**Background**

Builders of handling machines pick, turn and place machined parts with a gripper at the end of an axis or on a robot flange. They need a pneumatic two-jaw parallel gripper that grips parts from outside or inside and centres them. Customers screw their own fingers to the jaws. The maker machines and assembles pneumatic automation parts.

**Goals**

- Travel: 12.5 mm a jaw, both jaws moving symmetrically.
- Force at the finger seat at 6 bar: 375 N a jaw opening, 350 N closing.
- Payload: 3.5 kg held by friction of 0.1 with a safety factor of 2.
- Full stroke in 0.1 s or less each way at 6 bar.
- Repeatability: 0.05 mm.
- Each jaw bears, standing, 380 N along the gripper's axis, or a 25 N m tipping moment along or across its travel.

**Constraints**

- Volume: 3,000 a year.
- Envelope, without fittings and fingers: 160 mm long, 125 mm wide with the jaws open, 50 mm thick. Mass: 1.6 kg at most.
- Air: 2 to 8 bar, filtered to 40 µm, oiled or dry, through two G1/8 ports.
- Surroundings: 10 to 60 °C, dry or humid. No copper alloys and no PTFE, since customers paint nearby.
- Host: M8 threads with 12 H8 seats for centring sleeves, two on each broad face 33 mm apart, and two more on the rear face. An M6 screw must also pass through the broad-face holes.
- Fingers: two M6 threads with a 5 H8 dowel hole midway, at 8.5 mm pitch.
- End positions are sensed by 8-series proximity switches in T-slots, 5 mm at the mouth and 7 mm inside.
- Mould tools open in one direction, without slides.
- Assembly is by hand, with no selective fitting or adjustment. Seals must be replaceable with ordinary hand tools.

---

**What the fingers ask for**

The payload sets the grip. Holding 3.5 kg needs 34 N, so with friction of 0.1 and a factor of 2 the two jaws must press with 687 N together, or 343 N each. That agrees with the 350 N closing force. The 25 N m moment is the harder load: it equals 375 N at 67 mm from the guides. It sizes the guides, their screws and the jaws. Air parts I size at 8 bar.

**One piston for both jaws**

The direct layout is a piston behind each jaw, lying across the gripper. Each would need about 440 N once guide friction is counted, which at 6 bar is a bore of 31 mm before any seal friction. Two 32 mm bores don't fit side by side in 50 mm. They would have to lie one ahead of the other, with two sets of seals and a rack and pinion to centre the jaws. One piston along the axis centres both jaws by itself, so I take that and turn its force through 90 degrees.

A wedge or a pair of bell cranks can do the turning. With a 28 mm piston stroke for 12.96 mm of jaw travel, a wedge slopes at 24.8 degrees. At a friction of 0.1 it passes on tan 24.8 / tan 30.5 = 78% of the force. A crank on a 6 mm pin loses about 1 N m of 6.7 N m at its pin and heads at the ends of its swing, so it keeps 85%. I choose the cranks. Their arms are 27 and 12.5 mm at a right angle, swinging 31 degrees to each side of the middle. Both heads move with the sine of the same angle, so the ratio stays 2.16 : 1 throughout.

A 35 mm bore gives 577 N at 6 bar going out and 531 N coming back past the rod. Without friction each jaw gets 577 × 2.16 / 2 = 623 N. The cranks leave 530 N. A finger load 25 mm above the guides tips the jaw on its 28.8 mm foot, and that friction leaves about 450 N. With the seals I estimate 415 N opening and 380 N closing. A 32 mm bore would scale to 347 N opening and miss. A 40 mm bore with the same 5 mm walls would use the whole 50 mm of thickness for force nobody asked for. A ratio of 1.6 : 1 would give 307 N.

The levers are pressed from steel powder, sintered, hardened and ground in the bore. Their flat outline suits pressing, and 6,000 a year carries the die. At 8 bar the long arm takes 385 N and is stressed to about 130 MPa behind its head. The hub is 16.5 mm long in a 17 mm channel, so the pin works in shear and hardly bends. At mid-stroke the centres of the two long heads lie 2.5 mm from the centre line. I cut each off 2 mm beyond its centre, which leaves 1 mm between them.

**Guides that need no setting**

A T-groove cut in the aluminium body would be the fewest pieces, but then the running fit depends on a deep groove in the largest part, after anodising. I screw two flat rails of O1 tool steel, 85 × 12 × 5 mm, against shoulders on the body instead. They are hardened and ground, and reach into ground grooves in the jaws' flanks. The sizes alone give 0.06 mm of play across and 0.04 mm along the axis.

Each rail bears on about 2.3 mm of groove width. A 25 N m moment along the travel gives a peak of 6 × 25,000 / (4.6 × 28.2²) = 41 MPa, moderate for two hardened steels. Across the travel, the moment lifts one rail with 25,000 / 17.1 = 1.46 kN. Prying about the rail's outer edge makes that 3.2 kN at the M4 screws. One class 12.9 screw at 4 N m clamps with about 5 kN, so one screw beside each jaw would hold it.

The jaws are investment cast in 420 stainless steel, then milled, hardened and ground. Casting gives the foot, the neck and the overhanging block without cutting them from solid. The block must pass over the cover's side wall when the jaw opens, so it stands on a neck of 13.5 × 20 mm. The longest finger bends that neck to 375 × 60 / (20 × 13.5² / 6) = 37 MPa. The weakest section is the 1.47 mm web between the lever's socket and each groove. The peak of 41 × 2.3 = 94 N/mm, acting 2.3 mm from its middle, gives at most 6 × 94 × 2.3 / 1.47² + 94 / 1.47 = 660 MPa, about half the yield of the hardened steel.

**A thin housing full of air ways**

The body is 6063-T6 aluminium, extruded with both switch slots in its section, then sawn, milled, honed and hard anodised. The blind bore opens toward the jaws, so the rear stays free for mounting. The broad-face threads lie behind the bore's floor. The rear pair is 60 mm apart, which clears the bore and the cross holes.

Both ports are on one narrow side. The front one feeds the full face and opens the jaws. The rear one reaches the rod side through a lengthwise duct, closed at the back by a pressed-in ball. A fixed 1.9 mm restrictor behind each port sets the speed. I estimate 75 ms opening and 86 ms closing. There are no wires inside; hoses, valve and switches belong to the host.

The switches sit some 40 mm from the axis, so the piston carries a large magnet: two half rings of 32 × 18 × 5 mm, epoxy coated because plating often contains copper. They lie in a groove of the turned 6061 piston and the acetal guide band shuts them in. The band and both O-rings are bought, as are the piston seal, pins and screws. TPU buffers on both faces stop the piston 1 mm short of the bore's floor and the flange.

The rod is turned from 420 stainless steel, with an eye for both levers. The eye's roof is 2 mm thick and stressed to about 120 MPa at 8 bar. At 2.5 mm it would come within 0.2 mm of the cap when the jaws open; now 0.7 mm is left. It runs in a turned acetal flange, since bronze and PTFE liners are ruled out. A laser-cut plate of 304 stainless steel holds the flange and doesn't disturb the magnet's field. At 8 bar it carries 844 N. For a 4 mm plate I calculate 185 MPa beside its hole, close to the steel's yield of about 205 MPa. The plate is therefore 5 mm thick, for 185 × (4/5)² = 118 MPa. The lever heads pass 0.6 mm above it.

A PA6 cap covers levers and rails. It is moulded along the axis with the jaw windows formed where core and cavity meet, so the tool needs no slides. Its catching grooves are undercuts and are milled afterwards. Two M3 screws, sunk in its end, hold it to the rails, whose threads are cut before hardening.

**Putting it together, and getting at the seals**

The ball goes into the body first. The piston gets its seal, magnet halves, band and buffers. The flange with its O-rings slides onto the rod before the rod is screwed into the piston, because the rod's head is wider than the flange's bore. This group goes in from the jaw end and the plate closes it.

Then come the levers, their pins and the set screws that lock them. The jaws stand on ledges over the lever heads while the rails slide in from the side and lift them by 0.4 mm. The rail screws, the cap and its two screws finish the job. For new seals the order runs backward with hexagon keys and two spanners, and nothing is pressed out.

**Against the brief**

- Travel: met by calculation, and to be tested. Play at the lever heads takes up to 0.15 + 0.15 × 12.5 / 27 = 0.22 mm, and play at the pivot pins up to 0.04 + 0.03 = 0.07 mm, of which the buffers' yield returns a part. A 27 mm piston stroke would leave 12.5 - 0.29 = 12.21 mm a jaw. The stroke is therefore 28 mm: 28 × 12.5 / 27 - 0.29 = 12.67 mm. The bore is longer by the same 1 mm, or the piston seal would run into the lead-in cone at its mouth.
- Force: 415 and 380 N estimated at the finger seat, to be tested. Above a friction of about 0.12 the margin is gone, and the bore must grow.
- Payload: 3.5 kg expected with fingers up to about 30 mm beyond the cap, to be tested. Missed with the longest fingers: at 58 mm I expect 305 N a jaw, which holds 3.1 kg. More pressure would pass 25 N m at mid-stroke, where the cranks lose less, so fingers over 30 mm could be rated for 3 kg and 6 bar at most; with 4% to spare, that too is to be tested. The miss stays open until the buyer answers whether that rating will do; otherwise the jaws need longer feet, which lose less to friction.
- Stroke time: 75 and 86 ms estimated, to be tested.
- Repeatability: open across the travel, where nothing takes up the guides' 0.06 mm of play. Rails and grooves need a closer fit, unless the buyer counts only the travel. Along it, to be tested: the lever heads also have 0.15 mm of play, which the grip load takes up to one side.
- Jaw loads: met by calculation, 41 MPa on the guides and at most 660 MPa in the jaw's thinnest web.
- Envelope: met, 145 mm long, 110 mm wide open, 45 mm thick.
- Mass: met, 1.32 kg.
- Volume of 3,000 a year: not costed.
- Air of 2 to 8 bar: to be tested, at 8 bar because of the retaining plate and at 2 bar for free travel, on oiled and on dry air. Dirt of 40 µm passes the 1.9 mm restrictors.
- Ports, host, finger and slot interfaces: met. Whether the magnet switches every 8-series sensor is to be tested.
- No copper alloys or PTFE: met by the pieces and by the lithium grease with MoS2 on levers and guides. The cylinder's grease isn't named yet and must be free of both too.
- 10 to 60 °C, humid: to be tested. Warm, moist polyamide softens, and on its barbs alone the cap might then pull off with as little as 7 N. Its two screws hold it, so that nobody bares the moving levers without a tool.
- Tools without slides, no adjustment, seals changed with hand tools: met, with a loose core in the jaw's wax tool for the lever's room under the foot. No selective fitting: not shown until shoulders, rails and grooves have tolerances that together keep the guides' play.

The lever room breathes through the cap's windows and isn't sealed. In grit the greased guides would wear, so I must ask the buyer whether chips or dust reach the gripper. If so, the windows need wipers, which aren't in the model yet.

design.py (build123d, millimetres) builds the pieces and their assembly, and ends with product, the parts list, where each made piece names the folder of its shop programs. Its other words: bodies: what moves as one, the first standing still; joins: how the copies of a body hold; joints: a tree, each at 0 in the pose drawn; flexible: thin and springy; stops: copies that meet at the end of a range; loops: pins that close a linkage; order: each copy with the way it comes from, and how far; show: about six seconds of the product at work; stands: false if it is held, hung or bolted down; mounted: what a wall, door or bench holds; along: threaded on before the wire is fixed; yearly: how many are made in a year; spec: the ratings, loads, sizes and flows of such a product; drives: what moves each axis; tools: tool points with their payload.

FILE: design.py
"""Double-acting two-jaw parallel gripper: 35 mm piston, two bell cranks, 12.5 mm stroke a jaw.

Sizes are given in the gripper's own frame: X along the jaws' travel, Y through the thickness,
Z along the piston from the rear face. ON_BENCH lays it on its broad face.
"""
import math

from build123d import *


# Outside
BODY_W, BODY_T, BODY_L = 88, 45, 68
CAP_L, JAW_OUT = 45, 32
HOUSING_L = BODY_L + CAP_L
EDGE = 0.5  # edge breaks
LEAD, THREAD_LEAD = 0.3, 0.1  # lead-ins of seats; countersinks beyond a thread's major diameter
DRILL_POINT = 140

# Sensor slots: T-slots for 8-series proximity switches, one in each narrow side
SLOT_MOUTH = 5
SLOT_W, SLOT_DEPTH, SLOT_LIP, SLOT_R = 7, 6, 1.5, 0.4

# Mounting: M8 threads with 12 H8 seats for centring sleeves; an M6 screw passes through the core
MOUNT_PITCH, MOUNT_Z = 33, 16.5
MOUNT_D, MOUNT_CORE, SEAT_D, SEAT_DEPTH = 8, 6.8, 12, 2.6
MOUNT_SINK = MOUNT_D + 2 * THREAD_LEAD  # the seat's floor stays flat under the head of an ISO 4762 M6
MOUNT_THREAD = 16  # depth from each broad face
REAR_PITCH, REAR_THREAD, REAR_CORE = 60, 22, 26  # rear face, beside bore and cross holes: 16 of full thread

# Air: two G1/8 ports to ISO 228; the rear one closes the jaws, the front one opens them
PORT_Y, CLOSE_PORT_Z, OPEN_PORT_Z = 11, 9, 25
PORT_D, PORT_PITCH, PORT_CORE = 9.73, 0.907, 8.8
PORT_THREAD, PORT_DEPTH = 8, 10.5
ORIFICE_D = 1.9  # a fixed restrictor behind each port: at 6 bar the jaws open in 75 ms and close in 86
DUCT_D, DUCT_X, DUCT_Y = 5.4, 24.5, 8.5  # duct from the rear port to the rod side
FEED_D, FEED_END, ORIFICE_END = 2.5, 15, 9  # drilling from the front port to its restrictor, and the x at which each ends
CLOSE_FEED, OPEN_FEED = (DUCT_Y, CLOSE_PORT_Z), (PORT_Y + 2.5, OPEN_PORT_Z - 1.5)  # y and z of the restrictors
BALL_D, BALL_SEAT, BALL_SEAT_DEPTH = 6, 5.95, 5  # ball that plugs the duct
POCKET_D, POCKET_OFFSET, POCKET_H = 30, 10.5, 1.5  # crescent from duct to bore
POCKET_ANGLE = math.degrees(math.atan2(DUCT_Y, DUCT_X))

# Cylinder; its bore is honed
BORE = 35
STROKE = 28  # 12.96 a jaw, of which play takes up to 0.29
BORE_FLOOR, STOP_D, STOP_Z = 22.5, 23, 21  # blind bore with a step for the rear buffer
WELL_D, WELL_Z = 15, 13.5  # well for the piston's boss
FLANGE_SEAT, FLANGE_Z = 38, 64
POCKET_Z, DUCT_L = FLANGE_Z - 0.5, FLANGE_Z  # the crescent's edges lie outside the free piston seal
BORE_LEAD_L, BORE_LEAD_ANGLE = 2.6, 20  # cone that leads the piston seal in; its mouth is 0.7 wider than the free seal
BORE_MOUTH = BORE + 2 * BORE_LEAD_L * math.tan(math.radians(BORE_LEAD_ANGLE))
RING_LEAD, MOUTH_LEAD, RING_LEAD_ANGLE = 0.6, 0.4, 30  # cones that lead the flange's O-ring into its seat and into the passage
RING_LEAD_L, MOUTH_LEAD_L = (lead / math.tan(math.radians(RING_LEAD_ANGLE)) for lead in (RING_LEAD, MOUTH_LEAD))
PASSAGE_D = FLANGE_SEAT + 2 * RING_LEAD  # the passage runs on through the cheeks

# Guide: two hardened flat rails, screwed onto the cheeks against shoulders, reach into grooves of the jaws.
# The ground sizes give the play, and nothing is set; the jaws touch only the rails.
RAIL_L, RAIL_W, RAIL_T, RAIL_EDGE, RAIL_NOSE = 85, 12, 5, 0.4, 1
RAIL_Y, RAIL_Z = 7, 101.5  # inner edge and underside
GUIDE_Z, SHOULDER_Y = RAIL_Z + RAIL_T / 2, RAIL_Y + RAIL_W
BOLT_X, BOLT_Y, BOLT_D, BOLT_L = (-38, -19, 19, 38), 14, 4, 16  # rail screws, class 12.9 at 4 N m
BOLT_CLEAR, BOLT_CORE, BOLT_TAP, BOLT_DRILL = 4.5, 3.3, 13, 15
PLAY, GROOVE_PLAY = 0.06, 0.04  # running fits, in all

# Cheeks under the cap
CHEEK_W, CHEEK_T, CHEEK_R = 85.2, 41, 1
CHEEK_TOP, SHOULDER_GAP = RAIL_Z + 2, 24  # the rails' shoulders, left out beside the passage
REGISTER_W, REGISTER_T, REGISTER_H = 86, 41.6, 5  # band that locates the cap's rim
CHANNEL, CHANNEL_Z = 17, 69  # between the cheeks, and its floor
FLANK_GAP, LEDGE_GAP = 0.3, 0.4  # room beside and under a jaw; it stands on the ledges until the rails lift it
PIN_D, PIN_L, PIVOT_X, PIVOT_Z = 6, 40, 29.5, 91.5  # pivot pins
PIN_SEAT = PIN_D + 0.03  # slip fit in both cheeks, once anodised
LOCK_L, LOCK_TAP, LOCK_DRILL = 6, 9.5, 11  # an M4 set screw under the rail locks each pin

# Bell cranks, 2.16 : 1. Heads, pins and rails run in NLGI 2 lithium grease with MoS2, free of copper and PTFE, at a friction of 0.1.
# At 6 bar each jaw then gives about 415 N opening and 380 N closing at its dowel hole, where the stroke is weakest,
# and its rated 375 and 350 N up to a friction of 0.12. Longer fingers grip less, as on any plain guide:
# closing, about 350 N at 30 mm from the cap, and 305 N at 58 mm, where the rated moment ends their length.
LONG_ARM, SHORT_ARM = 27, 12.5
JAW_STROKE = STROKE * SHORT_ARM / LONG_ARM
SWING = math.degrees(math.asin(STROKE / 2 / LONG_ARM))  # to each side of the middle
EYE_H, HEAD_SLOT, HEAD_PLAY = 6, 7, 0.15  # room for the round heads in the rod and in the jaw
LONG_HEAD, SHORT_HEAD, HEAD_TIP = EYE_H - HEAD_PLAY, HEAD_SLOT - HEAD_PLAY, 2  # the long arms' heads are cut short to pass each other
LEVER_T, LEVER_BORE, LEVER_EYE_R = 8, PIN_D + 0.04, 6.5
LONG_NECK_R, SHORT_NECK_R = 0.6, 0.2  # the arms taper from the eye toward these circles in their heads
HUB_D, HUB_L, HUB_FILLET = 10, CHANNEL - 0.5, 0.5

# Jaws, from the gripping face and the underside of the foot
JAW_GAP, JAW_W, JAW_T = 31.5, 26.5, 20
JAW_Z = 98  # underside of the foot
JAW_H = HOUSING_L + JAW_OUT - JAW_Z
TRACK, LEDGE_Z = JAW_T + 2 * FLANK_GAP, JAW_Z - LEDGE_GAP
NECK_GAP = 1.2  # the block's overhang clears the cap's side wall, also when the polyamide is moist and warm
NECK_W, NECK_H = 13.5, HOUSING_L + NECK_GAP - JAW_Z
FOOT_IN, FOOT_H, FOOT_LEAD, SHOULDER_R = JAW_GAP / 2 - 0.45, 12.7, 0.8, 1  # the foot runs on under the bridge
WAY_W, WAY_H, WAY_RISE, WAY_RUN, WAY_R = 9.2, 3, 3.5, 10, 0.8  # way for the lever under the foot, rising inward
HEAD_X = PIVOT_X - JAW_STROKE / 2 - JAW_GAP / 2
SOCKET_W, SOCKET_H, SOCKET_R = 11, 10, 1.5  # closed socket for the lever's head, which leaves the grooves' walls whole
GROOVE_Y, GROOVE_Z, GROOVE_H = RAIL_Y - PLAY / 2, GUIDE_Z - JAW_Z, RAIL_T + GROOVE_PLAY  # floor, middle and width of the grooves
ROOT_R, GREASE_D, GREASE_X = 0.5, 6, -1  # roots of grooves and socket; grease pocket in the middle of each groove
FINGER_D, DOWEL_D, FINGER_PITCH, FINGER_TOP = 6, 5, 8.5, 7.5  # finger face: 2 x M6 and a 5 H8 dowel hole
DOWEL_Z = JAW_H - FINGER_TOP - FINGER_PITCH
FINGER_Z = (DOWEL_Z - FINGER_PITCH, DOWEL_Z + FINGER_PITCH)

# Cap, from its rim
CAP_W, CAP_DRAFT, CAP_CORNER, CAP_SIDE = BODY_W + 0.4, 0.5, 1, 1  # drafted, so flush with the body within 0.4
CAP_WALL, CAP_END, CAP_INNER_R = 1.5, 1.8, 0.5  # broad walls, end wall and inside corners
BRIDGE_W, WINDOW_T, BRIDGE_SINK = 26, 20.6, 0.3
DIMPLE_D, DIMPLE_DEPTH, GATE_D = 10, 0.4, 3.5
BARB_L, BARB_H, BARB_Z = 60, 0.8, 3  # a barb on each side of the register
BARB_ANGLE, BARB_BACK_ANGLE = 30, 60  # its ramp, and its steep back, which holds the cap until its screws are in
BARB_RAMP, BARB_BACK = (BARB_H / math.tan(math.radians(angle)) for angle in (BARB_ANGLE, BARB_BACK_ANGLE))
CATCH_L, CATCH_W, CATCH_R = BARB_L + 2, 3, 10  # grooves for the barbs, cut after moulding
CATCH_Y, CATCH_Z = REGISTER_T / 2 + BARB_H + 0.15, BARB_Z + 0.1
CAP_BOLT_Y, CAP_BOLT_D, CAP_BOLT_L = 15, 3, 8  # a screw through the cap's end into the middle of each rail
CAP_BOLT_CLEAR, CAP_SINK_D, CAP_SINK, CAP_BOSS_D = 3.4, 6, 3.4, 8.4
CAP_BOSS_Z = RAIL_Z + RAIL_T + 0.1 - BODY_L  # the bosses end just above the rails

# Buffers of 95 Shore A: the rear one snaps into a groove of the piston's boss, the front one into a dovetail.
# Each keeps the piston 1 off its end face, and gives 0.2 at 8 bar.
BUFFER_D, BUFFER_BORE, BUFFER_T, BUFFER_TAPER, BUFFER_GRIP = 22, 11.8, 2.5, 14, 0.2
VENT_W, VENT_DEPTH, VENTS = 1.5, 0.5, 4  # grooves that let air under a seated buffer

# Piston, from its rear face
PISTON_Z = STOP_Z + BUFFER_T
PISTON_D, PISTON_L, BOSS_D, BOSS_L = 34.6, 11.5, 13, 9
BOSS_ROOT, BOSS_GROOVE = BUFFER_BORE + BUFFER_GRIP, BUFFER_T + 0.1
HEX_AF, HEX_L = 11, 5.5  # hexagon on the boss, which holds the piston while the rod is tightened
# The magnet's two halves lie in a groove, shut in by the guide band; they give 4.6 to 5 mT in the sensor slots
MAGNET_D, MAGNET_BORE, MAGNET_T, MAGNET_GAP = 32, 18, 5, 0.4
MAGNET_SEAT, MAGNET_Z, MAGNET_GROOVE = MAGNET_BORE - 0.1, 1, MAGNET_T + 0.1
BAND_D, BAND_T, BAND_GAP, BAND_Z = BORE - 0.1, 4.9, 1.5, MAGNET_Z + MAGNET_GROOVE / 2
SEAL_ROOT, SEAL_Z, SEAL_GROOVE, SEAL_T, SEAL_H = 27, 7, 3, 2.4, 4.6
BUFFER_Z = FLANGE_Z - STROKE - PISTON_Z - BUFFER_T  # floor of the front buffer's dovetail
DOVETAIL_D = BUFFER_D - BUFFER_GRIP
DOVETAIL_MOUTH = DOVETAIL_D - 2 * (PISTON_L - LEAD - BUFFER_Z) * math.tan(math.radians(BUFFER_TAPER))
PILOT_DEPTH, STUD_D, STUD_CORE, STUD_TAP, STUD_DRILL = 2, 6, 5, 12.5, 14.2
SHOULDER_Z = BUFFER_Z - PILOT_DEPTH

# Piston rod, from its shoulder
ROD_BORE = 10
ROD_D, ROD_Z = ROD_BORE - PLAY, PISTON_Z + SHOULDER_Z
STUD_L, RELIEF_D, RELIEF_L = 11, 4.6, 2  # M6 end
YOKE_D, YOKE_FLOOR, YOKE_ROOF, ROD_FILLET = 14.5, 2, 2, 0.5  # drive head
YOKE_AF, EYE_W = 12, 9  # its flats take a spanner and pass between the rails; its eye takes both levers
EYE_Z = PIVOT_Z - STROKE / 2 - ROD_Z
YOKE_Z, ROD_L = EYE_Z - EYE_H / 2 - YOKE_FLOOR, EYE_Z + EYE_H / 2 + YOKE_ROOF

# Cylinder flange and its retainer, which is not magnetic and ends short of the sensor slots
FLANGE_D, FLANGE_H, FLANGE_LEAD = FLANGE_SEAT - 0.1, CHANNEL_Z - FLANGE_Z, 0.2
FLANGE_BOSS, FLANGE_BOSS_H = 20.4, 1
FLANGE_RING, FLANGE_CORD, FLANGE_RING_ROOT, FLANGE_GROOVE, FLANGE_RING_Z = 35, 1.5, 35.7, 2.1, 2.4  # outer O-ring
ROD_RING, ROD_CORD, ROD_RING_ROOT, ROD_GROOVE, ROD_RING_Z = 9.5, 2, 13.3, 2.7, 3  # rod seal
RETAINER_T, RETAINER_D, RETAINER_HOLE, EAR_W, EAR_END = 5, 38.4, 21, CHANNEL - 0.6, 37.5
SCREW_X, SCREW_D, SCREW_L, SCREW_CLEAR = 30, 5, 12, 5.5  # retainer screws
SCREW_CORE, SCREW_TAP, SCREW_DRILL = 4.2, 10, 12

# Ratings
BAR, MOST_BAR, STROKE_SECONDS = 6, 8, 0.08  # the restrictors set the time
THRUST = BAR / 10 * math.pi / 4 * BORE**2
JAW_FORCE, JAW_PULL, JAW_MOMENT = 375, 380, 25000  # N and N mm, each jaw
FINGER_REACH = JAW_MOMENT / JAW_FORCE  # from the guides

SIDES = (1, -1)
UP = (Align.CENTER, Align.CENTER, Align.MIN)
DOWN = (Align.CENTER, Align.CENTER, Align.MAX)


def point_length(d):
    """Length of a drill's point."""
    return d / 2 / math.tan(math.radians(DRILL_POINT / 2))


def turned(profile):
    """A solid of revolution about Z from (radius, z) corners."""
    with BuildPart() as part:
        with BuildSketch(Plane.XZ) as half:
            Polygon(*profile, align=None)
        revolve(half.sketch, Axis.Z)
    return part.part


def stepped_hole(*steps, lead=LEAD, point=False):
    """The room of a hole that goes down from z = 0 in (diameter, depth) steps, with a lead-in at its mouth."""
    mouth = steps[0][0] / 2
    profile, top = [(0, 0), (mouth + lead, 0)] if lead else [(0, 0)], lead
    for d, depth in steps:
        profile += [(d / 2, -top), (d / 2, -depth)]
        top = depth
    return turned(profile + [(0, -top - point * point_length(steps[-1][0]))])


def countersink(d, depth=0):
    """The room of a 90 degree countersink whose mouth lies so deep under z = 0."""
    return turned([(0, -depth), (d / 2, -depth), (0, -depth - d / 2)])


def facing(x, y, z, way):
    """A plane at that point that looks out of the piece along way."""
    return Plane((x, y, z), z_dir=way)


def both_sides(corners):
    """The corners of one half of an outline, and those of its mirror image."""
    return corners + [(-u, v) for u, v in reversed(corners)]


def body_section():
    """The extruded section: a rectangle with a T-slot in each narrow side."""
    with BuildSketch() as section:
        Rectangle(BODY_W, BODY_T)
        with GridLocations(BODY_W - SLOT_LIP, 0, 2, 1):
            Rectangle(SLOT_LIP, SLOT_MOUTH, mode=Mode.SUBTRACT)
        with GridLocations(BODY_W - SLOT_DEPTH - SLOT_LIP, 0, 2, 1):
            Rectangle(SLOT_DEPTH - SLOT_LIP, SLOT_W, mode=Mode.SUBTRACT)
        fillet(section.vertices(), SLOT_R)
    return section.sketch


def make_body():
    section = body_section()
    mount = stepped_hole((SEAT_D, SEAT_DEPTH), (MOUNT_D, MOUNT_THREAD), (MOUNT_CORE, BODY_T / 2))
    rear_mount = stepped_hole((SEAT_D, SEAT_DEPTH), (MOUNT_D, REAR_THREAD), (MOUNT_CORE, REAR_CORE), point=True)
    mount_sink = countersink(MOUNT_SINK, SEAT_DEPTH)
    port = stepped_hole((PORT_D, PORT_THREAD), (PORT_CORE, PORT_DEPTH), lead=THREAD_LEAD)
    close_orifice = stepped_hole((ORIFICE_D, BODY_W / 2 - DUCT_X), lead=0, point=True)
    open_orifice = stepped_hole((ORIFICE_D, BODY_W / 2 - ORIFICE_END), lead=0, point=True)
    feed = stepped_hole((FEED_D, BODY_W / 2 - FEED_END), lead=0, point=True)
    duct = stepped_hole((BALL_SEAT, BALL_SEAT_DEPTH), (DUCT_D, DUCT_L), point=True)
    pin_seat = stepped_hole((PIN_SEAT, CHEEK_T))
    bolt_hole = stepped_hole((BOLT_D, BOLT_TAP), (BOLT_CORE, BOLT_DRILL), lead=THREAD_LEAD, point=True)
    lock_hole = stepped_hole((BOLT_D, LOCK_TAP), lead=THREAD_LEAD)
    screw_hole = stepped_hole((SCREW_D, SCREW_TAP), (SCREW_CORE, SCREW_DRILL), lead=0, point=True)
    cylinder = turned([
        (0, WELL_Z), (WELL_D / 2, WELL_Z), (WELL_D / 2, STOP_Z), (STOP_D / 2, STOP_Z), (STOP_D / 2, BORE_FLOOR), (BORE / 2, BORE_FLOOR),
        (BORE / 2, FLANGE_Z - BORE_LEAD_L), (BORE_MOUTH / 2, FLANGE_Z), (FLANGE_SEAT / 2, FLANGE_Z), (FLANGE_SEAT / 2, CHANNEL_Z - RING_LEAD_L),
        (PASSAGE_D / 2, CHANNEL_Z), (PASSAGE_D / 2, RAIL_Z - MOUTH_LEAD_L), (PASSAGE_D / 2 + MOUTH_LEAD, RAIL_Z), (0, RAIL_Z)])
    with BuildPart() as body:
        # Cylinder block, with broken edges at the rear and along the seam
        Box(BODY_W, BODY_T, BODY_L, align=UP)
        ends = body.edges().group_by(Axis.Z)
        chamfer(ends[0] + ends[-1].filter_by(Axis.X), EDGE)
        # Register and cheeks; the sensor slots run the whole length
        for width, thickness, top in ((REGISTER_W, REGISTER_T, BODY_L + REGISTER_H), (CHEEK_W, CHEEK_T, CHEEK_TOP)):
            with BuildSketch(Plane.XY.offset(BODY_L)):
                RectangleRounded(width, thickness, CHEEK_R)
            extrude(amount=top - BODY_L)
        extrude(section, CHEEK_TOP, mode=Mode.INTERSECT)
        # Channel for the levers, ledges under the jaws, seats and shoulders of the rails
        steps = [(CHANNEL / 2, CHANNEL_Z), (CHANNEL / 2, LEDGE_Z), (TRACK / 2, LEDGE_Z), (TRACK / 2, RAIL_Z), (SHOULDER_Y, RAIL_Z),
                 (SHOULDER_Y, CHEEK_TOP - LEAD), (SHOULDER_Y + LEAD, CHEEK_TOP)]
        with BuildSketch(Plane.YZ):
            Polygon(*both_sides(steps), align=None)
        extrude(amount=BODY_W / 2, both=True, mode=Mode.SUBTRACT)
        with Locations((0, 0, RAIL_Z)):
            Box(SHOULDER_GAP, BODY_T, RAIL_T, align=UP, mode=Mode.SUBTRACT)
        # Cylinder and air ways
        add(cylinder, mode=Mode.SUBTRACT)
        with Locations(Rot(0, 0, POCKET_ANGLE) * Pos(POCKET_OFFSET, 0, POCKET_Z)):
            Cylinder(POCKET_D / 2, POCKET_H, align=UP, mode=Mode.SUBTRACT)
        with Locations(facing(DUCT_X, DUCT_Y, 0, (0, 0, -1))):
            add(duct, mode=Mode.SUBTRACT)
        for z, place, drillings in ((CLOSE_PORT_Z, CLOSE_FEED, [close_orifice]), (OPEN_PORT_Z, OPEN_FEED, [feed, open_orifice])):
            with Locations(facing(BODY_W / 2, PORT_Y, z, (1, 0, 0))):
                add(port, mode=Mode.SUBTRACT)
            with Locations(facing(BODY_W / 2, *place, (1, 0, 0))):
                for drilling in drillings:
                    add(drilling, mode=Mode.SUBTRACT)
        # Mounting holes in both broad faces and the rear face
        with Locations(*[facing(s * MOUNT_PITCH / 2, t * BODY_T / 2, MOUNT_Z, (0, t, 0)) for s in SIDES for t in SIDES]):
            add(mount, mode=Mode.SUBTRACT)
            add(mount_sink, mode=Mode.SUBTRACT)
        with Locations(*[facing(s * REAR_PITCH / 2, 0, 0, (0, 0, -1)) for s in SIDES]):
            add(rear_mount, mode=Mode.SUBTRACT)
            add(mount_sink, mode=Mode.SUBTRACT)
        # Seats of the pivot pins; threads for their set screws, the rails and the retainer
        with Locations(*[facing(s * PIVOT_X, CHEEK_T / 2, PIVOT_Z, (0, 1, 0)) for s in SIDES]):
            add(pin_seat, mode=Mode.SUBTRACT)
        with Locations(*[(s * PIVOT_X, s * BOLT_Y, RAIL_Z) for s in SIDES]):
            add(lock_hole, mode=Mode.SUBTRACT)
        with Locations(*[(x, t * BOLT_Y, RAIL_Z) for x in BOLT_X for t in SIDES]):
            add(bolt_hole, mode=Mode.SUBTRACT)
        with Locations(*[(s * SCREW_X, 0, CHANNEL_Z) for s in SIDES]):
            add(screw_hole, mode=Mode.SUBTRACT)
        # Barbs for the cap
        root, catch, front = REGISTER_T / 2, BODY_L + BARB_Z, BODY_L + REGISTER_H
        with BuildSketch(Plane.YZ):
            Polygon((root, catch), (root + BARB_H, catch + BARB_BACK), (root + BARB_H, front - BARB_RAMP), (root, front), align=None)
            mirror(about=Plane.YZ)
        extrude(amount=BARB_L / 2, both=True)
    return body.part


def cap_core():
    """The room inside the cap; it runs out through the end as two windows, flush with the side walls."""
    side, depth = CAP_W / 2 - CAP_SIDE, CAP_L - CAP_END
    narrow = side - CAP_L * math.tan(math.radians(CAP_DRAFT))
    with BuildPart() as core:
        with BuildSketch():
            RectangleRounded(2 * side, BODY_T - 2 * CAP_WALL, CAP_CORNER)
        extrude(amount=depth, taper=CAP_DRAFT)
        fillet(core.edges().group_by(Axis.Z)[-1], CAP_INNER_R)
        with BuildSketch(Plane.XZ):
            Polygon((BRIDGE_W / 2, 0), (side, 0), (narrow, CAP_L), (BRIDGE_W / 2, CAP_L), align=None)
            mirror(about=Plane.YZ)
        extrude(amount=WINDOW_T / 2, both=True)
    return core.part


def cap_skin():
    """The cap's outside: a drafted block with a sunk bridge, and the gate in a dimple."""
    ball = (DIMPLE_D**2 / 4 + DIMPLE_DEPTH**2) / (2 * DIMPLE_DEPTH)
    floor = CAP_L - BRIDGE_SINK - DIMPLE_DEPTH
    with BuildPart() as skin:
        with BuildSketch():
            RectangleRounded(CAP_W, BODY_T, CAP_CORNER)
        extrude(amount=CAP_L, taper=CAP_DRAFT)
        fillet(skin.edges().group_by(Axis.Z)[-1], EDGE)
        with Locations((0, 0, CAP_L)):
            Box(BRIDGE_W + 2, WINDOW_T, BRIDGE_SINK, align=DOWN, mode=Mode.SUBTRACT)
        with Locations((0, 0, floor + ball)):
            Sphere(ball, mode=Mode.SUBTRACT)
        with Locations((0, 0, floor)):
            Cylinder(GATE_D / 2, CAP_L - floor, align=UP)
    return skin.part


def make_cap():
    skin, core = cap_skin(), cap_core()
    screw_hole = stepped_hole((CAP_SINK_D, CAP_SINK), (CAP_BOLT_CLEAR, CAP_L - CAP_BOSS_Z + LEAD), lead=0)
    with BuildPart() as cap:
        add(skin)
        add(core, mode=Mode.SUBTRACT)
        with BuildSketch(Plane.XY.offset(CATCH_Z)):
            RectangleRounded(CATCH_L + 2 * CATCH_R, 2 * CATCH_Y, CATCH_R)
        extrude(amount=CATCH_W, mode=Mode.SUBTRACT)
        # Bosses toward the rails, with sunk holes for the cap's screws
        with Locations(*[(0, t * CAP_BOLT_Y, CAP_BOSS_Z) for t in SIDES]):
            Cylinder(CAP_BOSS_D / 2, CAP_L - EDGE - CAP_BOSS_Z, align=UP)
        with Locations(*[(0, t * CAP_BOLT_Y, CAP_L) for t in SIDES]):
            add(screw_hole, mode=Mode.SUBTRACT)
    return cap.part


def lever_way(stock=0, below=0):
    """The room for the lever under the jaw's foot, carried on so far below it, with so much stock in the socket for its head."""
    with BuildPart() as way:
        with BuildSketch(Plane.XZ):
            Polygon((-FOOT_IN, -below), (NECK_W, -below), (NECK_W, WAY_H), (WAY_RUN - FOOT_IN, WAY_H), (-FOOT_IN, WAY_H + WAY_RISE), align=None)
        extrude(amount=WAY_W / 2, both=True)
        fillet([e for e in way.faces().filter_by(Axis.Y).edges() if e.center().Z > WAY_H - WAY_R and -FOOT_IN + 1 < e.center().X < NECK_W - 1], WAY_R)
        # The socket, and its wider mouth with a lead-in
        with BuildSketch(Plane((HEAD_X, 0, 0))):
            RectangleRounded(HEAD_SLOT - 2 * stock, SOCKET_W - 2 * stock, SOCKET_R - stock)
        extrude(amount=SOCKET_H - stock)
        fillet(way.edges().group_by(Axis.Z)[-1], ROOT_R)
        with BuildSketch(Plane((HEAD_X, 0, WAY_H))) as mouth:
            RectangleRounded(HEAD_SLOT + 2 * LEAD, SOCKET_W + 2 * LEAD, SOCKET_R + LEAD)
        extrude(mouth.sketch, -WAY_H - below)
        extrude(mouth.sketch, LEAD + stock, taper=45)
    return way.part


def guide_groove(stock=0):
    """The room of the groove in the jaw's +Y flank, about its middle height, with so much stock on floor and walls; lips and ends have lead-ins."""
    floor, wall, lip, run = GROOVE_Y + stock, GROOVE_H / 2 - stock, JAW_T / 2 - LEAD - stock, 2 * (LEAD + stock)
    with BuildPart() as groove:
        with BuildSketch(Plane.YZ.offset(-FOOT_IN)) as section:
            Polygon((floor, -wall), (lip, -wall), (lip + run, -wall - run), (lip + run, wall + run), (lip, wall), (floor, wall), align=None)
            fillet(section.vertices().group_by(Axis.X)[0], ROOT_R)
        extrude(amount=FOOT_IN + NECK_W)
        for x, inward in ((-FOOT_IN, 1), (NECK_W, -1)):
            with BuildSketch(Plane.YZ.offset(x)):
                with Locations((GROOVE_Y - LEAD, 0)):
                    RectangleRounded(RAIL_W, GROOVE_H + 2 * LEAD, ROOT_R + LEAD + stock, align=(Align.MIN, Align.CENTER))
            extrude(amount=inward * (LEAD + stock), taper=45)
        with Locations(facing(GREASE_X, GROOVE_Y + 2 * ROOT_R, 0, (0, 1, 0))):
            Cylinder(GREASE_D / 2, RAIL_W, align=UP)
    return groove.part


def jaw_blank(flank=0, finger=0, seat=0):
    """The jaw without its holes, with so much stock on the flanks, on the finger faces, and in grooves and socket."""
    inner, outer, way, groove = -finger, JAW_W + finger, lever_way(seat), guide_groove(seat)
    with BuildPart() as blank:
        # Foot, neck and block, with their edges broken
        with BuildSketch(Plane.XZ) as outline:
            Polygon((-FOOT_IN, 0), (NECK_W, 0), (NECK_W, NECK_H), (outer, NECK_H), (outer, JAW_H), (inner, JAW_H),
                    (inner, FOOT_H), (-FOOT_IN, FOOT_H), align=None)
            fillet([outline.vertices().sort_by_distance(root)[0] for root in ((NECK_W, NECK_H), (inner, FOOT_H))], SHOULDER_R)
            chamfer(outline.vertices().group_by(Axis.Y)[0], FOOT_LEAD)
            chamfer(outline.vertices().group_by(Axis.Y)[-1], EDGE + finger)
        extrude(amount=JAW_T / 2 + flank, both=True)
        chamfer(blank.faces().filter_by(Axis.Y).edges(), EDGE + flank)
        # Guide grooves, the lever's way and the socket for its head
        with Locations(*[Pos(0, 0, GROOVE_Z) * Rot(turn, 0, 0) for turn in (0, 180)]):
            add(groove, mode=Mode.SUBTRACT)
        add(way, mode=Mode.SUBTRACT)
    return blank.part


def make_jaw():
    blank = jaw_blank()
    finger_mouth, dowel_mouth = countersink(FINGER_D + 2 * THREAD_LEAD), countersink(DOWEL_D + 2 * LEAD)
    with BuildPart() as jaw:
        add(blank)
        # Finger holes, countersunk on both faces
        for d, mouth, heights in ((FINGER_D, finger_mouth, FINGER_Z), (DOWEL_D, dowel_mouth, [DOWEL_Z])):
            with Locations(*[facing(0, 0, z, (1, 0, 0)) for z in heights]):
                Cylinder(d / 2, JAW_W, align=UP, mode=Mode.SUBTRACT)
            with Locations(*[facing(x, 0, z, (way, 0, 0)) for z in heights for x, way in ((0, -1), (JAW_W, 1))]):
                add(mouth, mode=Mode.SUBTRACT)
    return jaw.part


def lever_outline():
    """Eye, two tapered arms at a right angle, and their round heads: the long arm along -X, the short one along +Y."""
    with BuildSketch() as outline:
        Circle(LEVER_EYE_R)
        for length, neck, head, angle in ((LONG_ARM, LONG_NECK_R, LONG_HEAD, 180), (SHORT_ARM, SHORT_NECK_R, SHORT_HEAD, 90)):
            taper = math.asin((LEVER_EYE_R - neck) / length)
            sin, cos = math.sin(taper), math.cos(taper)
            with Locations(Rot(0, 0, angle)):
                Polygon((LEVER_EYE_R * sin, -LEVER_EYE_R * cos), (length + neck * sin, -neck * cos),
                        (length + neck * sin, neck * cos), (LEVER_EYE_R * sin, LEVER_EYE_R * cos), align=None)
                with Locations((length, 0)):
                    Circle(head / 2)
        heads = ((Vector(-LONG_ARM, 0), LONG_HEAD), (Vector(0, SHORT_ARM), SHORT_HEAD))
        necks = [v for v in outline.vertices() for centre, head in heads
                 if abs((Vector(v) - centre).length - head / 2) < 0.01 and Vector(v).length < centre.length - 1]
        fillet(necks, 1)
        fillet(outline.vertices().sort_by_distance((-LEVER_EYE_R * 0.7, LEVER_EYE_R * 0.8))[0], 3)
        with Locations((-LONG_ARM - HEAD_TIP, 0)):
            Rectangle(LONG_HEAD, LONG_HEAD, align=(Align.MAX, Align.CENTER), mode=Mode.SUBTRACT)
    return outline.sketch


def make_lever():
    outline = lever_outline()
    with BuildPart() as lever:
        extrude(outline, LEVER_T / 2, both=True)
        Cylinder(HUB_D / 2, HUB_L)
        fillet([e for e in lever.edges().filter_by(GeomType.CIRCLE)
                if abs(e.radius - HUB_D / 2) < 0.01 and abs(e.center().Z) < LEVER_T / 2 + 0.01], HUB_FILLET)
        Hole(LEVER_BORE / 2)
        chamfer([e for e in lever.edges().filter_by(GeomType.CIRCLE) if abs(e.radius - LEVER_BORE / 2) < 0.01], LEAD)
    return lever.part


def make_piston():
    rim, boss, root, mouth = PISTON_D / 2, BOSS_D / 2, BOSS_ROOT / 2, DOVETAIL_MOUTH / 2
    seat = stepped_hole((ROD_BORE, PILOT_DEPTH), (STUD_D, PILOT_DEPTH + STUD_TAP), (STUD_CORE, PILOT_DEPTH + STUD_DRILL), point=True)
    with BuildPart() as piston:
        with BuildSketch(Plane.XZ):
            Polygon((0, -BOSS_L), (boss - 2 * EDGE, -BOSS_L), (boss, 2 * EDGE - BOSS_L), (boss, -BOSS_GROOVE), (root, -BOSS_GROOVE), (root, 0),
                    (rim - EDGE, 0), (rim, EDGE), (rim, PISTON_L - LEAD), (rim - LEAD, PISTON_L), (mouth + LEAD, PISTON_L), (mouth, PISTON_L - LEAD),
                    (DOVETAIL_D / 2, BUFFER_Z), (0, BUFFER_Z), align=None)
            for d, z, width in ((SEAL_ROOT, SEAL_Z, SEAL_GROOVE), (MAGNET_SEAT, MAGNET_Z, MAGNET_GROOVE)):
                with Locations((d / 2, z)):
                    Rectangle(rim, width, align=Align.MIN, mode=Mode.SUBTRACT)
        revolve(axis=Axis.Z)
        with Locations((0, 0, BUFFER_Z)):
            add(seat, mode=Mode.SUBTRACT)
        with BuildSketch(Plane.XY.offset(-BOSS_L)):
            Circle(BOSS_D)
            RegularPolygon(HEX_AF / 2, 6, major_radius=False, mode=Mode.SUBTRACT)
        extrude(amount=HEX_L, mode=Mode.SUBTRACT)
    return piston.part


def make_piston_rod():
    shank, yoke = ROD_D / 2, YOKE_D / 2
    with BuildPart() as rod:
        with BuildSketch(Plane.XZ) as half:
            Polygon((0, -STUD_L), (STUD_D / 2 - 0.8, -STUD_L), (STUD_D / 2, 0.8 - STUD_L), (STUD_D / 2, -RELIEF_L), (RELIEF_D / 2, -RELIEF_L),
                    (RELIEF_D / 2, 0), (shank - LEAD, 0), (shank, 3 * LEAD), (shank, YOKE_Z), (yoke - LEAD, YOKE_Z), (yoke, YOKE_Z + LEAD),
                    (yoke, ROD_L - EDGE), (yoke - EDGE, ROD_L), (0, ROD_L), align=None)
            fillet(half.vertices().sort_by_distance((shank, YOKE_Z))[0], ROD_FILLET)
        revolve(axis=Axis.Z)
        # Flats and eye of the head
        with BuildSketch(Plane.YZ):
            with Locations(*[(s * (YOKE_AF + YOKE_D) / 2, EYE_Z) for s in SIDES]):
                Rectangle(YOKE_D, YOKE_D)
            with Locations((0, EYE_Z)):
                RectangleRounded(EYE_W, EYE_H, ROD_FILLET)
        extrude(amount=YOKE_D, both=True, mode=Mode.SUBTRACT)
    return rod.part


def make_flange():
    rim, bore, boss, top = FLANGE_D / 2, ROD_BORE / 2, FLANGE_BOSS / 2, FLANGE_H + FLANGE_BOSS_H
    with BuildPart() as flange:
        with BuildSketch(Plane.XZ):
            Polygon((bore + LEAD, 0), (rim - FLANGE_LEAD, 0), (rim, FLANGE_LEAD), (rim, FLANGE_H), (boss, FLANGE_H), (boss, top - LEAD),
                    (boss - LEAD, top), (bore + LEAD, top), (bore, top - LEAD), (bore, LEAD), align=None)
            with Locations((FLANGE_RING_ROOT / 2, FLANGE_RING_Z)):
                Rectangle(FLANGE_CORD, FLANGE_GROOVE, align=(Align.MIN, Align.CENTER), mode=Mode.SUBTRACT)
            with Locations((ROD_RING_ROOT / 2, ROD_RING_Z)):
                Rectangle(ROD_CORD, ROD_GROOVE, align=(Align.MAX, Align.CENTER), mode=Mode.SUBTRACT)
        revolve(axis=Axis.Z)
    return flange.part


def make_retainer():
    with BuildPart() as retainer:
        with BuildSketch() as plate:
            Circle(RETAINER_D / 2)
            RectangleRounded(2 * EAR_END, EAR_W, 3)
            fillet([v for v in plate.vertices() if abs(v.X) < RETAINER_D / 2], 1.5)
        extrude(amount=RETAINER_T)
        Hole(RETAINER_HOLE / 2)
        with GridLocations(2 * SCREW_X, 0, 2, 1):
            Hole(SCREW_CLEAR / 2)
    return retainer.part


def make_buffer():
    with BuildPart() as buffer:
        with BuildSketch():
            Circle(BUFFER_D / 2)
        extrude(amount=BUFFER_T, taper=BUFFER_TAPER)
        Hole(BUFFER_BORE / 2)
        with Locations((0, 0, BUFFER_T)):
            with PolarLocations(BUFFER_D / 2, VENTS):
                Box(BUFFER_D - 2, VENT_W, VENT_DEPTH, align=DOWN, mode=Mode.SUBTRACT)
    return buffer.part


def make_guide_rail():
    with BuildPart() as rail:
        # A flat bar with broken edges, and a nose at each end
        with BuildSketch(Plane.YZ) as section:
            Rectangle(RAIL_W, RAIL_T, align=Align.MIN)
            chamfer(section.vertices(), RAIL_EDGE)
        extrude(amount=RAIL_L / 2, both=True)
        for plane, across in ((Plane.XY, RAIL_W), (Plane.XZ, RAIL_T)):
            with BuildSketch(plane) as view:
                Rectangle(RAIL_L, across, align=(Align.CENTER, Align.MIN))
                chamfer(view.vertices(), RAIL_NOSE)
            extrude(amount=RAIL_W, both=True, mode=Mode.INTERSECT)
        with Locations(*[(x, BOLT_Y - RAIL_Y, RAIL_T) for x in BOLT_X]):
            Hole(BOLT_CLEAR / 2)
        # Thread for the cap's screw
        with Locations((0, CAP_BOLT_Y - RAIL_Y, RAIL_T)):
            Hole(CAP_BOLT_D / 2)
    return rail.part


# Bought parts

def make_pivot_pin():
    with BuildPart() as pin:
        Cylinder(PIN_D / 2, PIN_L, align=UP)
        chamfer(pin.edges().filter_by(GeomType.CIRCLE), PIN_D / 10)
    return pin.part


def make_ball_plug():
    with BuildPart() as ball:
        Sphere(BALL_D / 2)
    return ball.part


def make_o_ring(bore, cord):
    with BuildPart() as ring:
        Torus((bore + cord) / 2, cord / 2)
    return ring.part


def make_piston_seal():
    with BuildPart() as seal:
        with BuildSketch(Plane.XZ):
            with Locations(((SEAL_ROOT + BORE) / 4, 0)):
                SlotOverall(SEAL_H, SEAL_T)
        revolve(axis=Axis.Z)
    return seal.part


def make_guide_band():
    with BuildPart() as band:
        Cylinder(BAND_D / 2, BAND_T)
        Hole(MAGNET_D / 2)
        with Locations((BORE / 2, 0)):
            Box(BORE / 4, BAND_GAP, BAND_T, mode=Mode.SUBTRACT)
    return band.part


def make_ring_magnet():
    """One half of the ring."""
    with BuildPart() as magnet:
        Cylinder(MAGNET_D / 2, MAGNET_T)
        Hole(MAGNET_BORE / 2)
        split(bisect_by=Plane.XZ.offset(MAGNET_GAP / 2))
    return magnet.part


def socket_screw(d, length, head, socket):
    """A screw from the (radius, z) corners of its head, with a hexagon socket."""
    tip, top = 0.12 * d, head[-1][1]
    blank = turned([(0, -length), (d / 2 - tip, -length), (d / 2, tip - length), (d / 2, 0), *head, (0, top)])
    with BuildPart() as screw:
        add(blank)
        with BuildSketch(Plane.XY.offset(top)):
            RegularPolygon(socket / 2, 6, major_radius=False)
        extrude(amount=-0.55 * top, mode=Mode.SUBTRACT)
    return screw.part


def make_retainer_screw():
    return socket_screw(SCREW_D, SCREW_L, [(4.75, 0), (4.75, 0.4), (4.3, 1.1), (1.9, 2.75)], 3)


def make_rail_screw():
    return socket_screw(BOLT_D, BOLT_L, [(3.5, 0), (3.5, 3.6), (3.15, 4)], 3)


def make_cap_screw():
    return socket_screw(CAP_BOLT_D, CAP_BOLT_L, [(2.75, 0), (2.75, 2.7), (2.45, 3)], 2.5)


def make_set_screw():
    with BuildPart() as screw:
        Cylinder(BOLT_D / 2, LOCK_L, align=DOWN)
        chamfer(screw.edges().sort_by(Axis.Z)[0], 0.12 * BOLT_D)
        with BuildSketch():
            RegularPolygon(1, 6, major_radius=False)
        extrude(amount=-2.3, mode=Mode.SUBTRACT)
    return screw.part


ON_BENCH = Pos(0, 0, BODY_T / 2) * Rot(90, 0, 0)
RIGHT, LEFT = ON_BENCH, ON_BENCH * Rot(0, 0, 180)


def on_bench(x, y, z):
    """Where a point of the gripper's frame lies on the bench."""
    return [x, -z, y + BODY_T / 2]


if __name__ == "__main__":
    jaw, lever, buffer, rail, magnet = make_jaw(), make_lever(), make_buffer(), make_guide_rail(), make_ring_magnet()
    pivot_pin, retainer_screw, rail_screw, set_screw = make_pivot_pin(), make_retainer_screw(), make_rail_screw(), make_set_screw()
    cap_screw = make_cap_screw()
    at_piston = ON_BENCH * Pos(0, 0, PISTON_Z)
    at_flange = ON_BENCH * Pos(0, 0, FLANGE_Z)
    assembly = Compound(children=[
        ON_BENCH * make_body(),  # Body-1
        ON_BENCH * Pos(0, 0, BODY_L) * make_cap(),  # Cap-1
        *[side * Pos(JAW_GAP / 2, 0, JAW_Z) * jaw for side in (RIGHT, LEFT)],  # Jaw
        *[side * Pos(PIVOT_X, 0, PIVOT_Z) * Rot(90, 0, SWING) * lever for side in (RIGHT, LEFT)],  # Lever
        *[side * Pos(PIVOT_X, PIN_L / 2, PIVOT_Z) * Rot(90, 0, 0) * pivot_pin for side in (RIGHT, LEFT)],  # Pivot pin
        *[side * Pos(PIVOT_X, BOLT_Y, PIVOT_Z + PIN_D / 2 + LOCK_L) * set_screw for side in (RIGHT, LEFT)],  # Set screw
        *[side * Pos(0, RAIL_Y, RAIL_Z) * rail for side in (RIGHT, LEFT)],  # Guide rail
        *[side * Pos(x, BOLT_Y, RAIL_Z + RAIL_T) * rail_screw for side in (RIGHT, LEFT) for x in BOLT_X],  # Rail screw
        *[side * Pos(0, CAP_BOLT_Y, HOUSING_L - CAP_SINK) * cap_screw for side in (RIGHT, LEFT)],  # Cap screw
        at_piston * make_piston(),  # Piston-1
        at_piston * Pos(0, 0, SEAL_Z + SEAL_GROOVE / 2) * make_piston_seal(),  # Piston seal-1
        at_piston * Pos(0, 0, BAND_Z) * make_guide_band(),  # Guide band-1
        *[side * Pos(0, 0, PISTON_Z + BAND_Z) * magnet for side in (RIGHT, LEFT)],  # Ring magnet
        at_piston * Rot(180, 0, 0) * buffer,  # Buffer-1
        at_piston * Pos(0, 0, BUFFER_Z) * buffer,  # Buffer-2
        at_piston * Pos(0, 0, SHOULDER_Z) * make_piston_rod(),  # Piston rod-1
        at_flange * make_flange(),  # Flange-1
        at_flange * Pos(0, 0, FLANGE_RING_Z) * make_o_ring(FLANGE_RING, FLANGE_CORD),  # Flange O-ring-1
        at_flange * Pos(0, 0, ROD_RING_Z) * make_o_ring(ROD_RING, ROD_CORD),  # Rod seal-1
        ON_BENCH * Pos(0, 0, CHANNEL_Z) * make_retainer(),  # Retainer-1
        *[ON_BENCH * Pos(s * SCREW_X, 0, CHANNEL_Z + RETAINER_T) * retainer_screw for s in SIDES],  # Retainer screw
        ON_BENCH * Pos(DUCT_X, DUCT_Y, BALL_D / 2 + LEAD) * make_ball_plug(),  # Ball plug-1
    ])

FRONT, REAR, TOP = [0, -1, 0], [0, 1, 0], [0, 0, 1]
ROD_HEAD_X = PIVOT_X - LONG_ARM * math.cos(math.radians(SWING))
JAW_HEAD_Z = PIVOT_Z + SHORT_ARM * math.cos(math.radians(SWING))
HANDS = (("right", 1, 1), ("left", -1, 2))

product = {
    "name": "Pneumatic parallel gripper, 35 mm piston",
    "yearly": 3000,
    "pieces": {
        "Body": {"folder": "body", "material": "aluminium 6063-T6", "finish": "matt anodised aluminium"},
        "Cap": {"folder": "cap", "material": "PA6", "finish": "#2f7ccb plastic"},
        "Jaw": {"folder": "jaw", "material": "stainless steel 420", "finish": "stainless steel"},
        "Lever": {"folder": "lever", "material": "sintered steel", "finish": "blackened steel"},
        "Guide rail": {"folder": "guide_rail", "material": "tool steel O1", "finish": "steel"},
        "Piston": {"folder": "piston", "material": "aluminium 6061-T6", "finish": "aluminium",
                   "threads": [{"male": False, "d": STUD_D, "pitch": 1, "from": [0, 0, SHOULDER_Z], "to": [0, 0, SHOULDER_Z - STUD_TAP]}]},
        "Piston rod": {"folder": "piston_rod", "material": "stainless steel 420", "finish": "stainless steel",
                       "threads": [{"male": True, "d": STUD_D, "pitch": 1, "from": [0, 0, -RELIEF_L], "to": [0, 0, -STUD_L]}]},
        "Flange": {"folder": "flange", "material": "acetal (POM)", "finish": "white plastic"},
        "Retainer": {"folder": "retainer", "material": "stainless steel 304", "finish": "stainless steel"},
        "Buffer": {"folder": "buffer", "material": "TPU", "finish": "#d9a441 plastic"},
        "Piston seal": {"bought": "double-acting pneumatic piston seal 35 x 27 x 2.4, NBR 75 Shore A", "material": "rubber NBR", "finish": "black rubber", "grams": 1.2},
        "Guide band": {"bought": "split piston guide ring 35 x 32 x 4.9, acetal", "material": "acetal (POM)", "finish": "black plastic", "grams": 1, "flexible": True},
        "Ring magnet": {"bought": "half ring magnet 32 x 18 x 5, sintered NdFeB N42H, epoxy coated, axially magnetised", "finish": "dark grey paint", "grams": 10.1},
        "Flange O-ring": {"bought": f"ORING {FLANGE_RING}x{FLANGE_CORD}", "material": "rubber NBR"},
        "Rod seal": {"bought": f"ORING {ROD_RING}x{ROD_CORD}", "material": "rubber NBR"},
        "Pivot pin": {"bought": f"hardened and ground dowel pin ISO 8734 {PIN_D} m6 x {PIN_L}", "material": "bearing steel 100Cr6", "finish": "steel", "grams": 8.8},
        "Set screw": {"bought": f"ISO4026 M{BOLT_D}x{LOCK_L}"},
        "Rail screw": {"bought": f"ISO4762 M{BOLT_D}x{BOLT_L}"},
        "Cap screw": {"bought": f"ISO4762 M{CAP_BOLT_D}x{CAP_BOLT_L}"},
        "Retainer screw": {"bought": f"ISO7380 M{SCREW_D}x{SCREW_L}", "material": "stainless steel 304", "finish": "stainless steel"},  # not magnetic
        "Ball plug": {"bought": f"BALL {BALL_D}"},
    },
    "bodies": {
        "housing": ["Body-1", "Cap-1"],
        "piston": ["Piston-1", "Piston rod-1", "Piston seal-1", "Guide band-1", "Ring magnet-1", "Ring magnet-2", "Buffer-1", "Buffer-2"],
        **{f"{hand} lever": [f"Lever-{n}"] for hand, s, n in HANDS},
        **{f"{hand} jaw": [f"Jaw-{n}"] for hand, s, n in HANDS},
    },
    "joins": [
        ["Cap-1", "Body-1", "snap"],  # once its screws are out, it pulls off over the barbs' sloping backs
        *[[f"Cap screw-{n}", f"Guide rail-{n}", "glue"] for n in (1, 2)],
        ["Ball plug-1", "Body-1", "press"],
        *[[f"Ring magnet-{n}", "Piston-1", "glue"] for n in (1, 2)],  # both north faces toward the rod
        *[[f"Buffer-{n}", "Piston-1", "snap"] for n in (1, 2)],
        ["Piston rod-1", "Piston-1", "glue"],
        *[[f"{screw}-{n}", "Body-1", "glue"] for screw in ("Retainer screw", "Set screw") for n in (1, 2)],
    ],
    "joints": [
        {"name": "piston", "type": "slide", "on": "housing", "moves": "piston", "at": on_bench(0, 0, PISTON_Z + BAND_Z), "axis": FRONT, "range": [0, STROKE]},
        *[{"name": f"{hand} lever", "type": "hinge", "on": "housing", "moves": f"{hand} lever", "at": on_bench(s * PIVOT_X, 0, PIVOT_Z),
           "axis": [0, 0, s], "range": [0, 2 * SWING]} for hand, s, n in HANDS],
        *[{"name": f"{hand} jaw", "type": "slide", "on": "housing", "moves": f"{hand} jaw", "at": on_bench(s * JAW_GAP / 2, 0, GUIDE_Z),
           "axis": [s, 0, 0], "range": [0, JAW_STROKE]} for hand, s, n in HANDS],
    ],
    "loops": [
        *[{"between": ["piston", f"{hand} lever"], "type": "slot", "at": on_bench(s * ROD_HEAD_X, 0, PIVOT_Z - STROKE / 2),
           "axis": TOP, "along": [1, 0, 0]} for hand, s, n in HANDS],
        *[{"between": [f"{hand} jaw", f"{hand} lever"], "type": "slot", "at": on_bench(s * (JAW_GAP / 2 + HEAD_X), 0, JAW_HEAD_Z),
           "axis": TOP, "along": FRONT} for hand, s, n in HANDS],
    ],
    "stops": [
        {"joint": "piston", "at": 0, "between": ["Buffer-1", "Body-1"]},
        {"joint": "piston", "at": STROKE, "between": ["Buffer-2", "Flange-1"]},
    ],
    # Supply: compressed air, 2 to 8 bar, from the host's 5/2 valve; there is no electric part.
    # Front port > drilling > restrictor > full piston face: the rod goes forward and the jaws open.
    # Rear port > restrictor > duct > crescent > rod side: the jaws close.
    # The ring magnet works the host's 24 V proximity switches in the T-slots.
    # The thrust is that of the opening stroke; the rod side gives 8% less
    "drives": [{"joint": "piston", "by": ["Body-1", "Piston-1"], "rated": round(THRUST), "peak": round(THRUST * MOST_BAR / BAR),
                "speed": round(STROKE / STROKE_SECONDS), "brake": False}],
    # The user's fingers hold the payload between both jaws, by friction of 0.1 with a margin of 2
    "tools": [{"on": "Jaw-1", "at": on_bench(JAW_GAP / 2, 0, JAW_Z + DOWEL_Z), "payload_kg": 3.5}],
    "order": [
        {"put": ["Body-1"]},
        {"put": ["Ball plug-1"], "from": REAR, "travel": 10},
        {"group": "piston", "steps": [
            {"put": ["Piston-1"]},
            {"put": ["Piston seal-1"], "from": FRONT, "travel": 10},
            *[{"put": [f"Ring magnet-{n}"], "from": [0, 0, -s], "travel": 20} for hand, s, n in HANDS],
            {"put": ["Guide band-1"], "from": REAR, "travel": 18},
            {"put": ["Buffer-1"], "from": REAR, "travel": 12},
            {"put": ["Buffer-2"], "from": FRONT, "travel": 10}]},
        {"group": "flange", "steps": [
            {"put": ["Flange-1"]},
            {"put": ["Rod seal-1"], "from": FRONT, "travel": 10},
            {"put": ["Flange O-ring-1"], "from": FRONT, "travel": 10}]},
        {"group": "drive", "steps": [
            {"put": ["Piston rod-1"]},
            {"put": ["@flange"], "from": REAR, "travel": 52},
            {"put": ["@piston"], "from": REAR, "travel": 20}]},
        {"put": ["@drive"], "from": FRONT, "travel": 95},
        {"put": ["Retainer-1"], "from": FRONT, "travel": 48},
        {"put": ["Retainer screw-1", "Retainer screw-2"], "from": FRONT, "travel": 56},
        *[{"put": [f"Lever-{n}"], "path": [[s * 2.2, 0, 0], [s * 6, -3.5, 0], [0, -45, 0]]} for hand, s, n in HANDS],
        {"put": ["Pivot pin-1", "Pivot pin-2"], "from": TOP, "travel": 45},
        {"put": ["Set screw-1", "Set screw-2"], "from": FRONT, "travel": 12},
        {"put": ["Jaw-1", "Jaw-2"], "from": FRONT, "travel": 20},
        {"put": ["Guide rail-1", "Guide rail-2"], "from": [1, 0, 0], "travel": 90},  # they slip in along their shoulders
        {"put": [f"Rail screw-{n + 1}" for n in range(2 * len(BOLT_X))], "from": FRONT, "travel": 60},
        {"put": ["Cap-1"], "from": FRONT, "travel": 80},
        {"put": ["Cap screw-1", "Cap screw-2"], "from": FRONT, "travel": 20},
    ],
    "show": [
        {"move": {"piston": STROKE}, "seconds": 1.5},
        {"move": {"piston": 0}, "seconds": 1.5},
        {"move": {"piston": STROKE}, "seconds": 0.75},
        {"move": {"piston": 0}, "seconds": 0.75},
        {"move": {"piston": STROKE}, "seconds": 0.75},
        {"move": {"piston": 0}, "seconds": 0.75},
    ],
    "stands": False,
    "mounted": ["Body-1"],
    "spec": {
        "size": [CAP_W, HOUSING_L + JAW_OUT, BODY_T],
        "grams": 1318,
        "mates": [["Body-1", "G1/8"], ["Body-1", "M8"], ["Jaw-1", "M6"], ["Jaw-2", "M6"]],
        "work": [{"drive": "piston", "by": "fluid", "out": "right jaw", "travel": JAW_STROKE, "newtons": 2 * JAW_FORCE, "rated": round(THRUST)}],
        "loads": [
            *[{"on": f"Jaw-{n}", "newtons": JAW_PULL, "way": FRONT, "at": on_bench(s * (JAW_GAP + JAW_W) / 2, 0, JAW_Z + DOWEL_Z)} for hand, s, n in HANDS],
            # The rated moments, as the grip force at the tip of the longest finger
            *[{"on": f"Jaw-{n}", "newtons": JAW_FORCE, "way": way, "at": on_bench(s * JAW_GAP / 2, 0, GUIDE_Z + FINGER_REACH)}
              for hand, s, n in HANDS for way in ([s, 0, 0], TOP)],
            {"in": "Body-1", "bar": MOST_BAR},
        ],
        "flows": [
            {"of": "air", "bar": MOST_BAR, "in": on_bench(BODY_W / 2 - 2, PORT_Y, OPEN_PORT_Z), "out": on_bench(0, -14, BORE_FLOOR + 0.5), "bore": ORIFICE_D},
            {"of": "air", "bar": MOST_BAR, "in": on_bench(BODY_W / 2 - 2, PORT_Y, CLOSE_PORT_Z), "out": on_bench(0, -12, FLANGE_Z - 8), "bore": ORIFICE_D},
        ],
    },
}
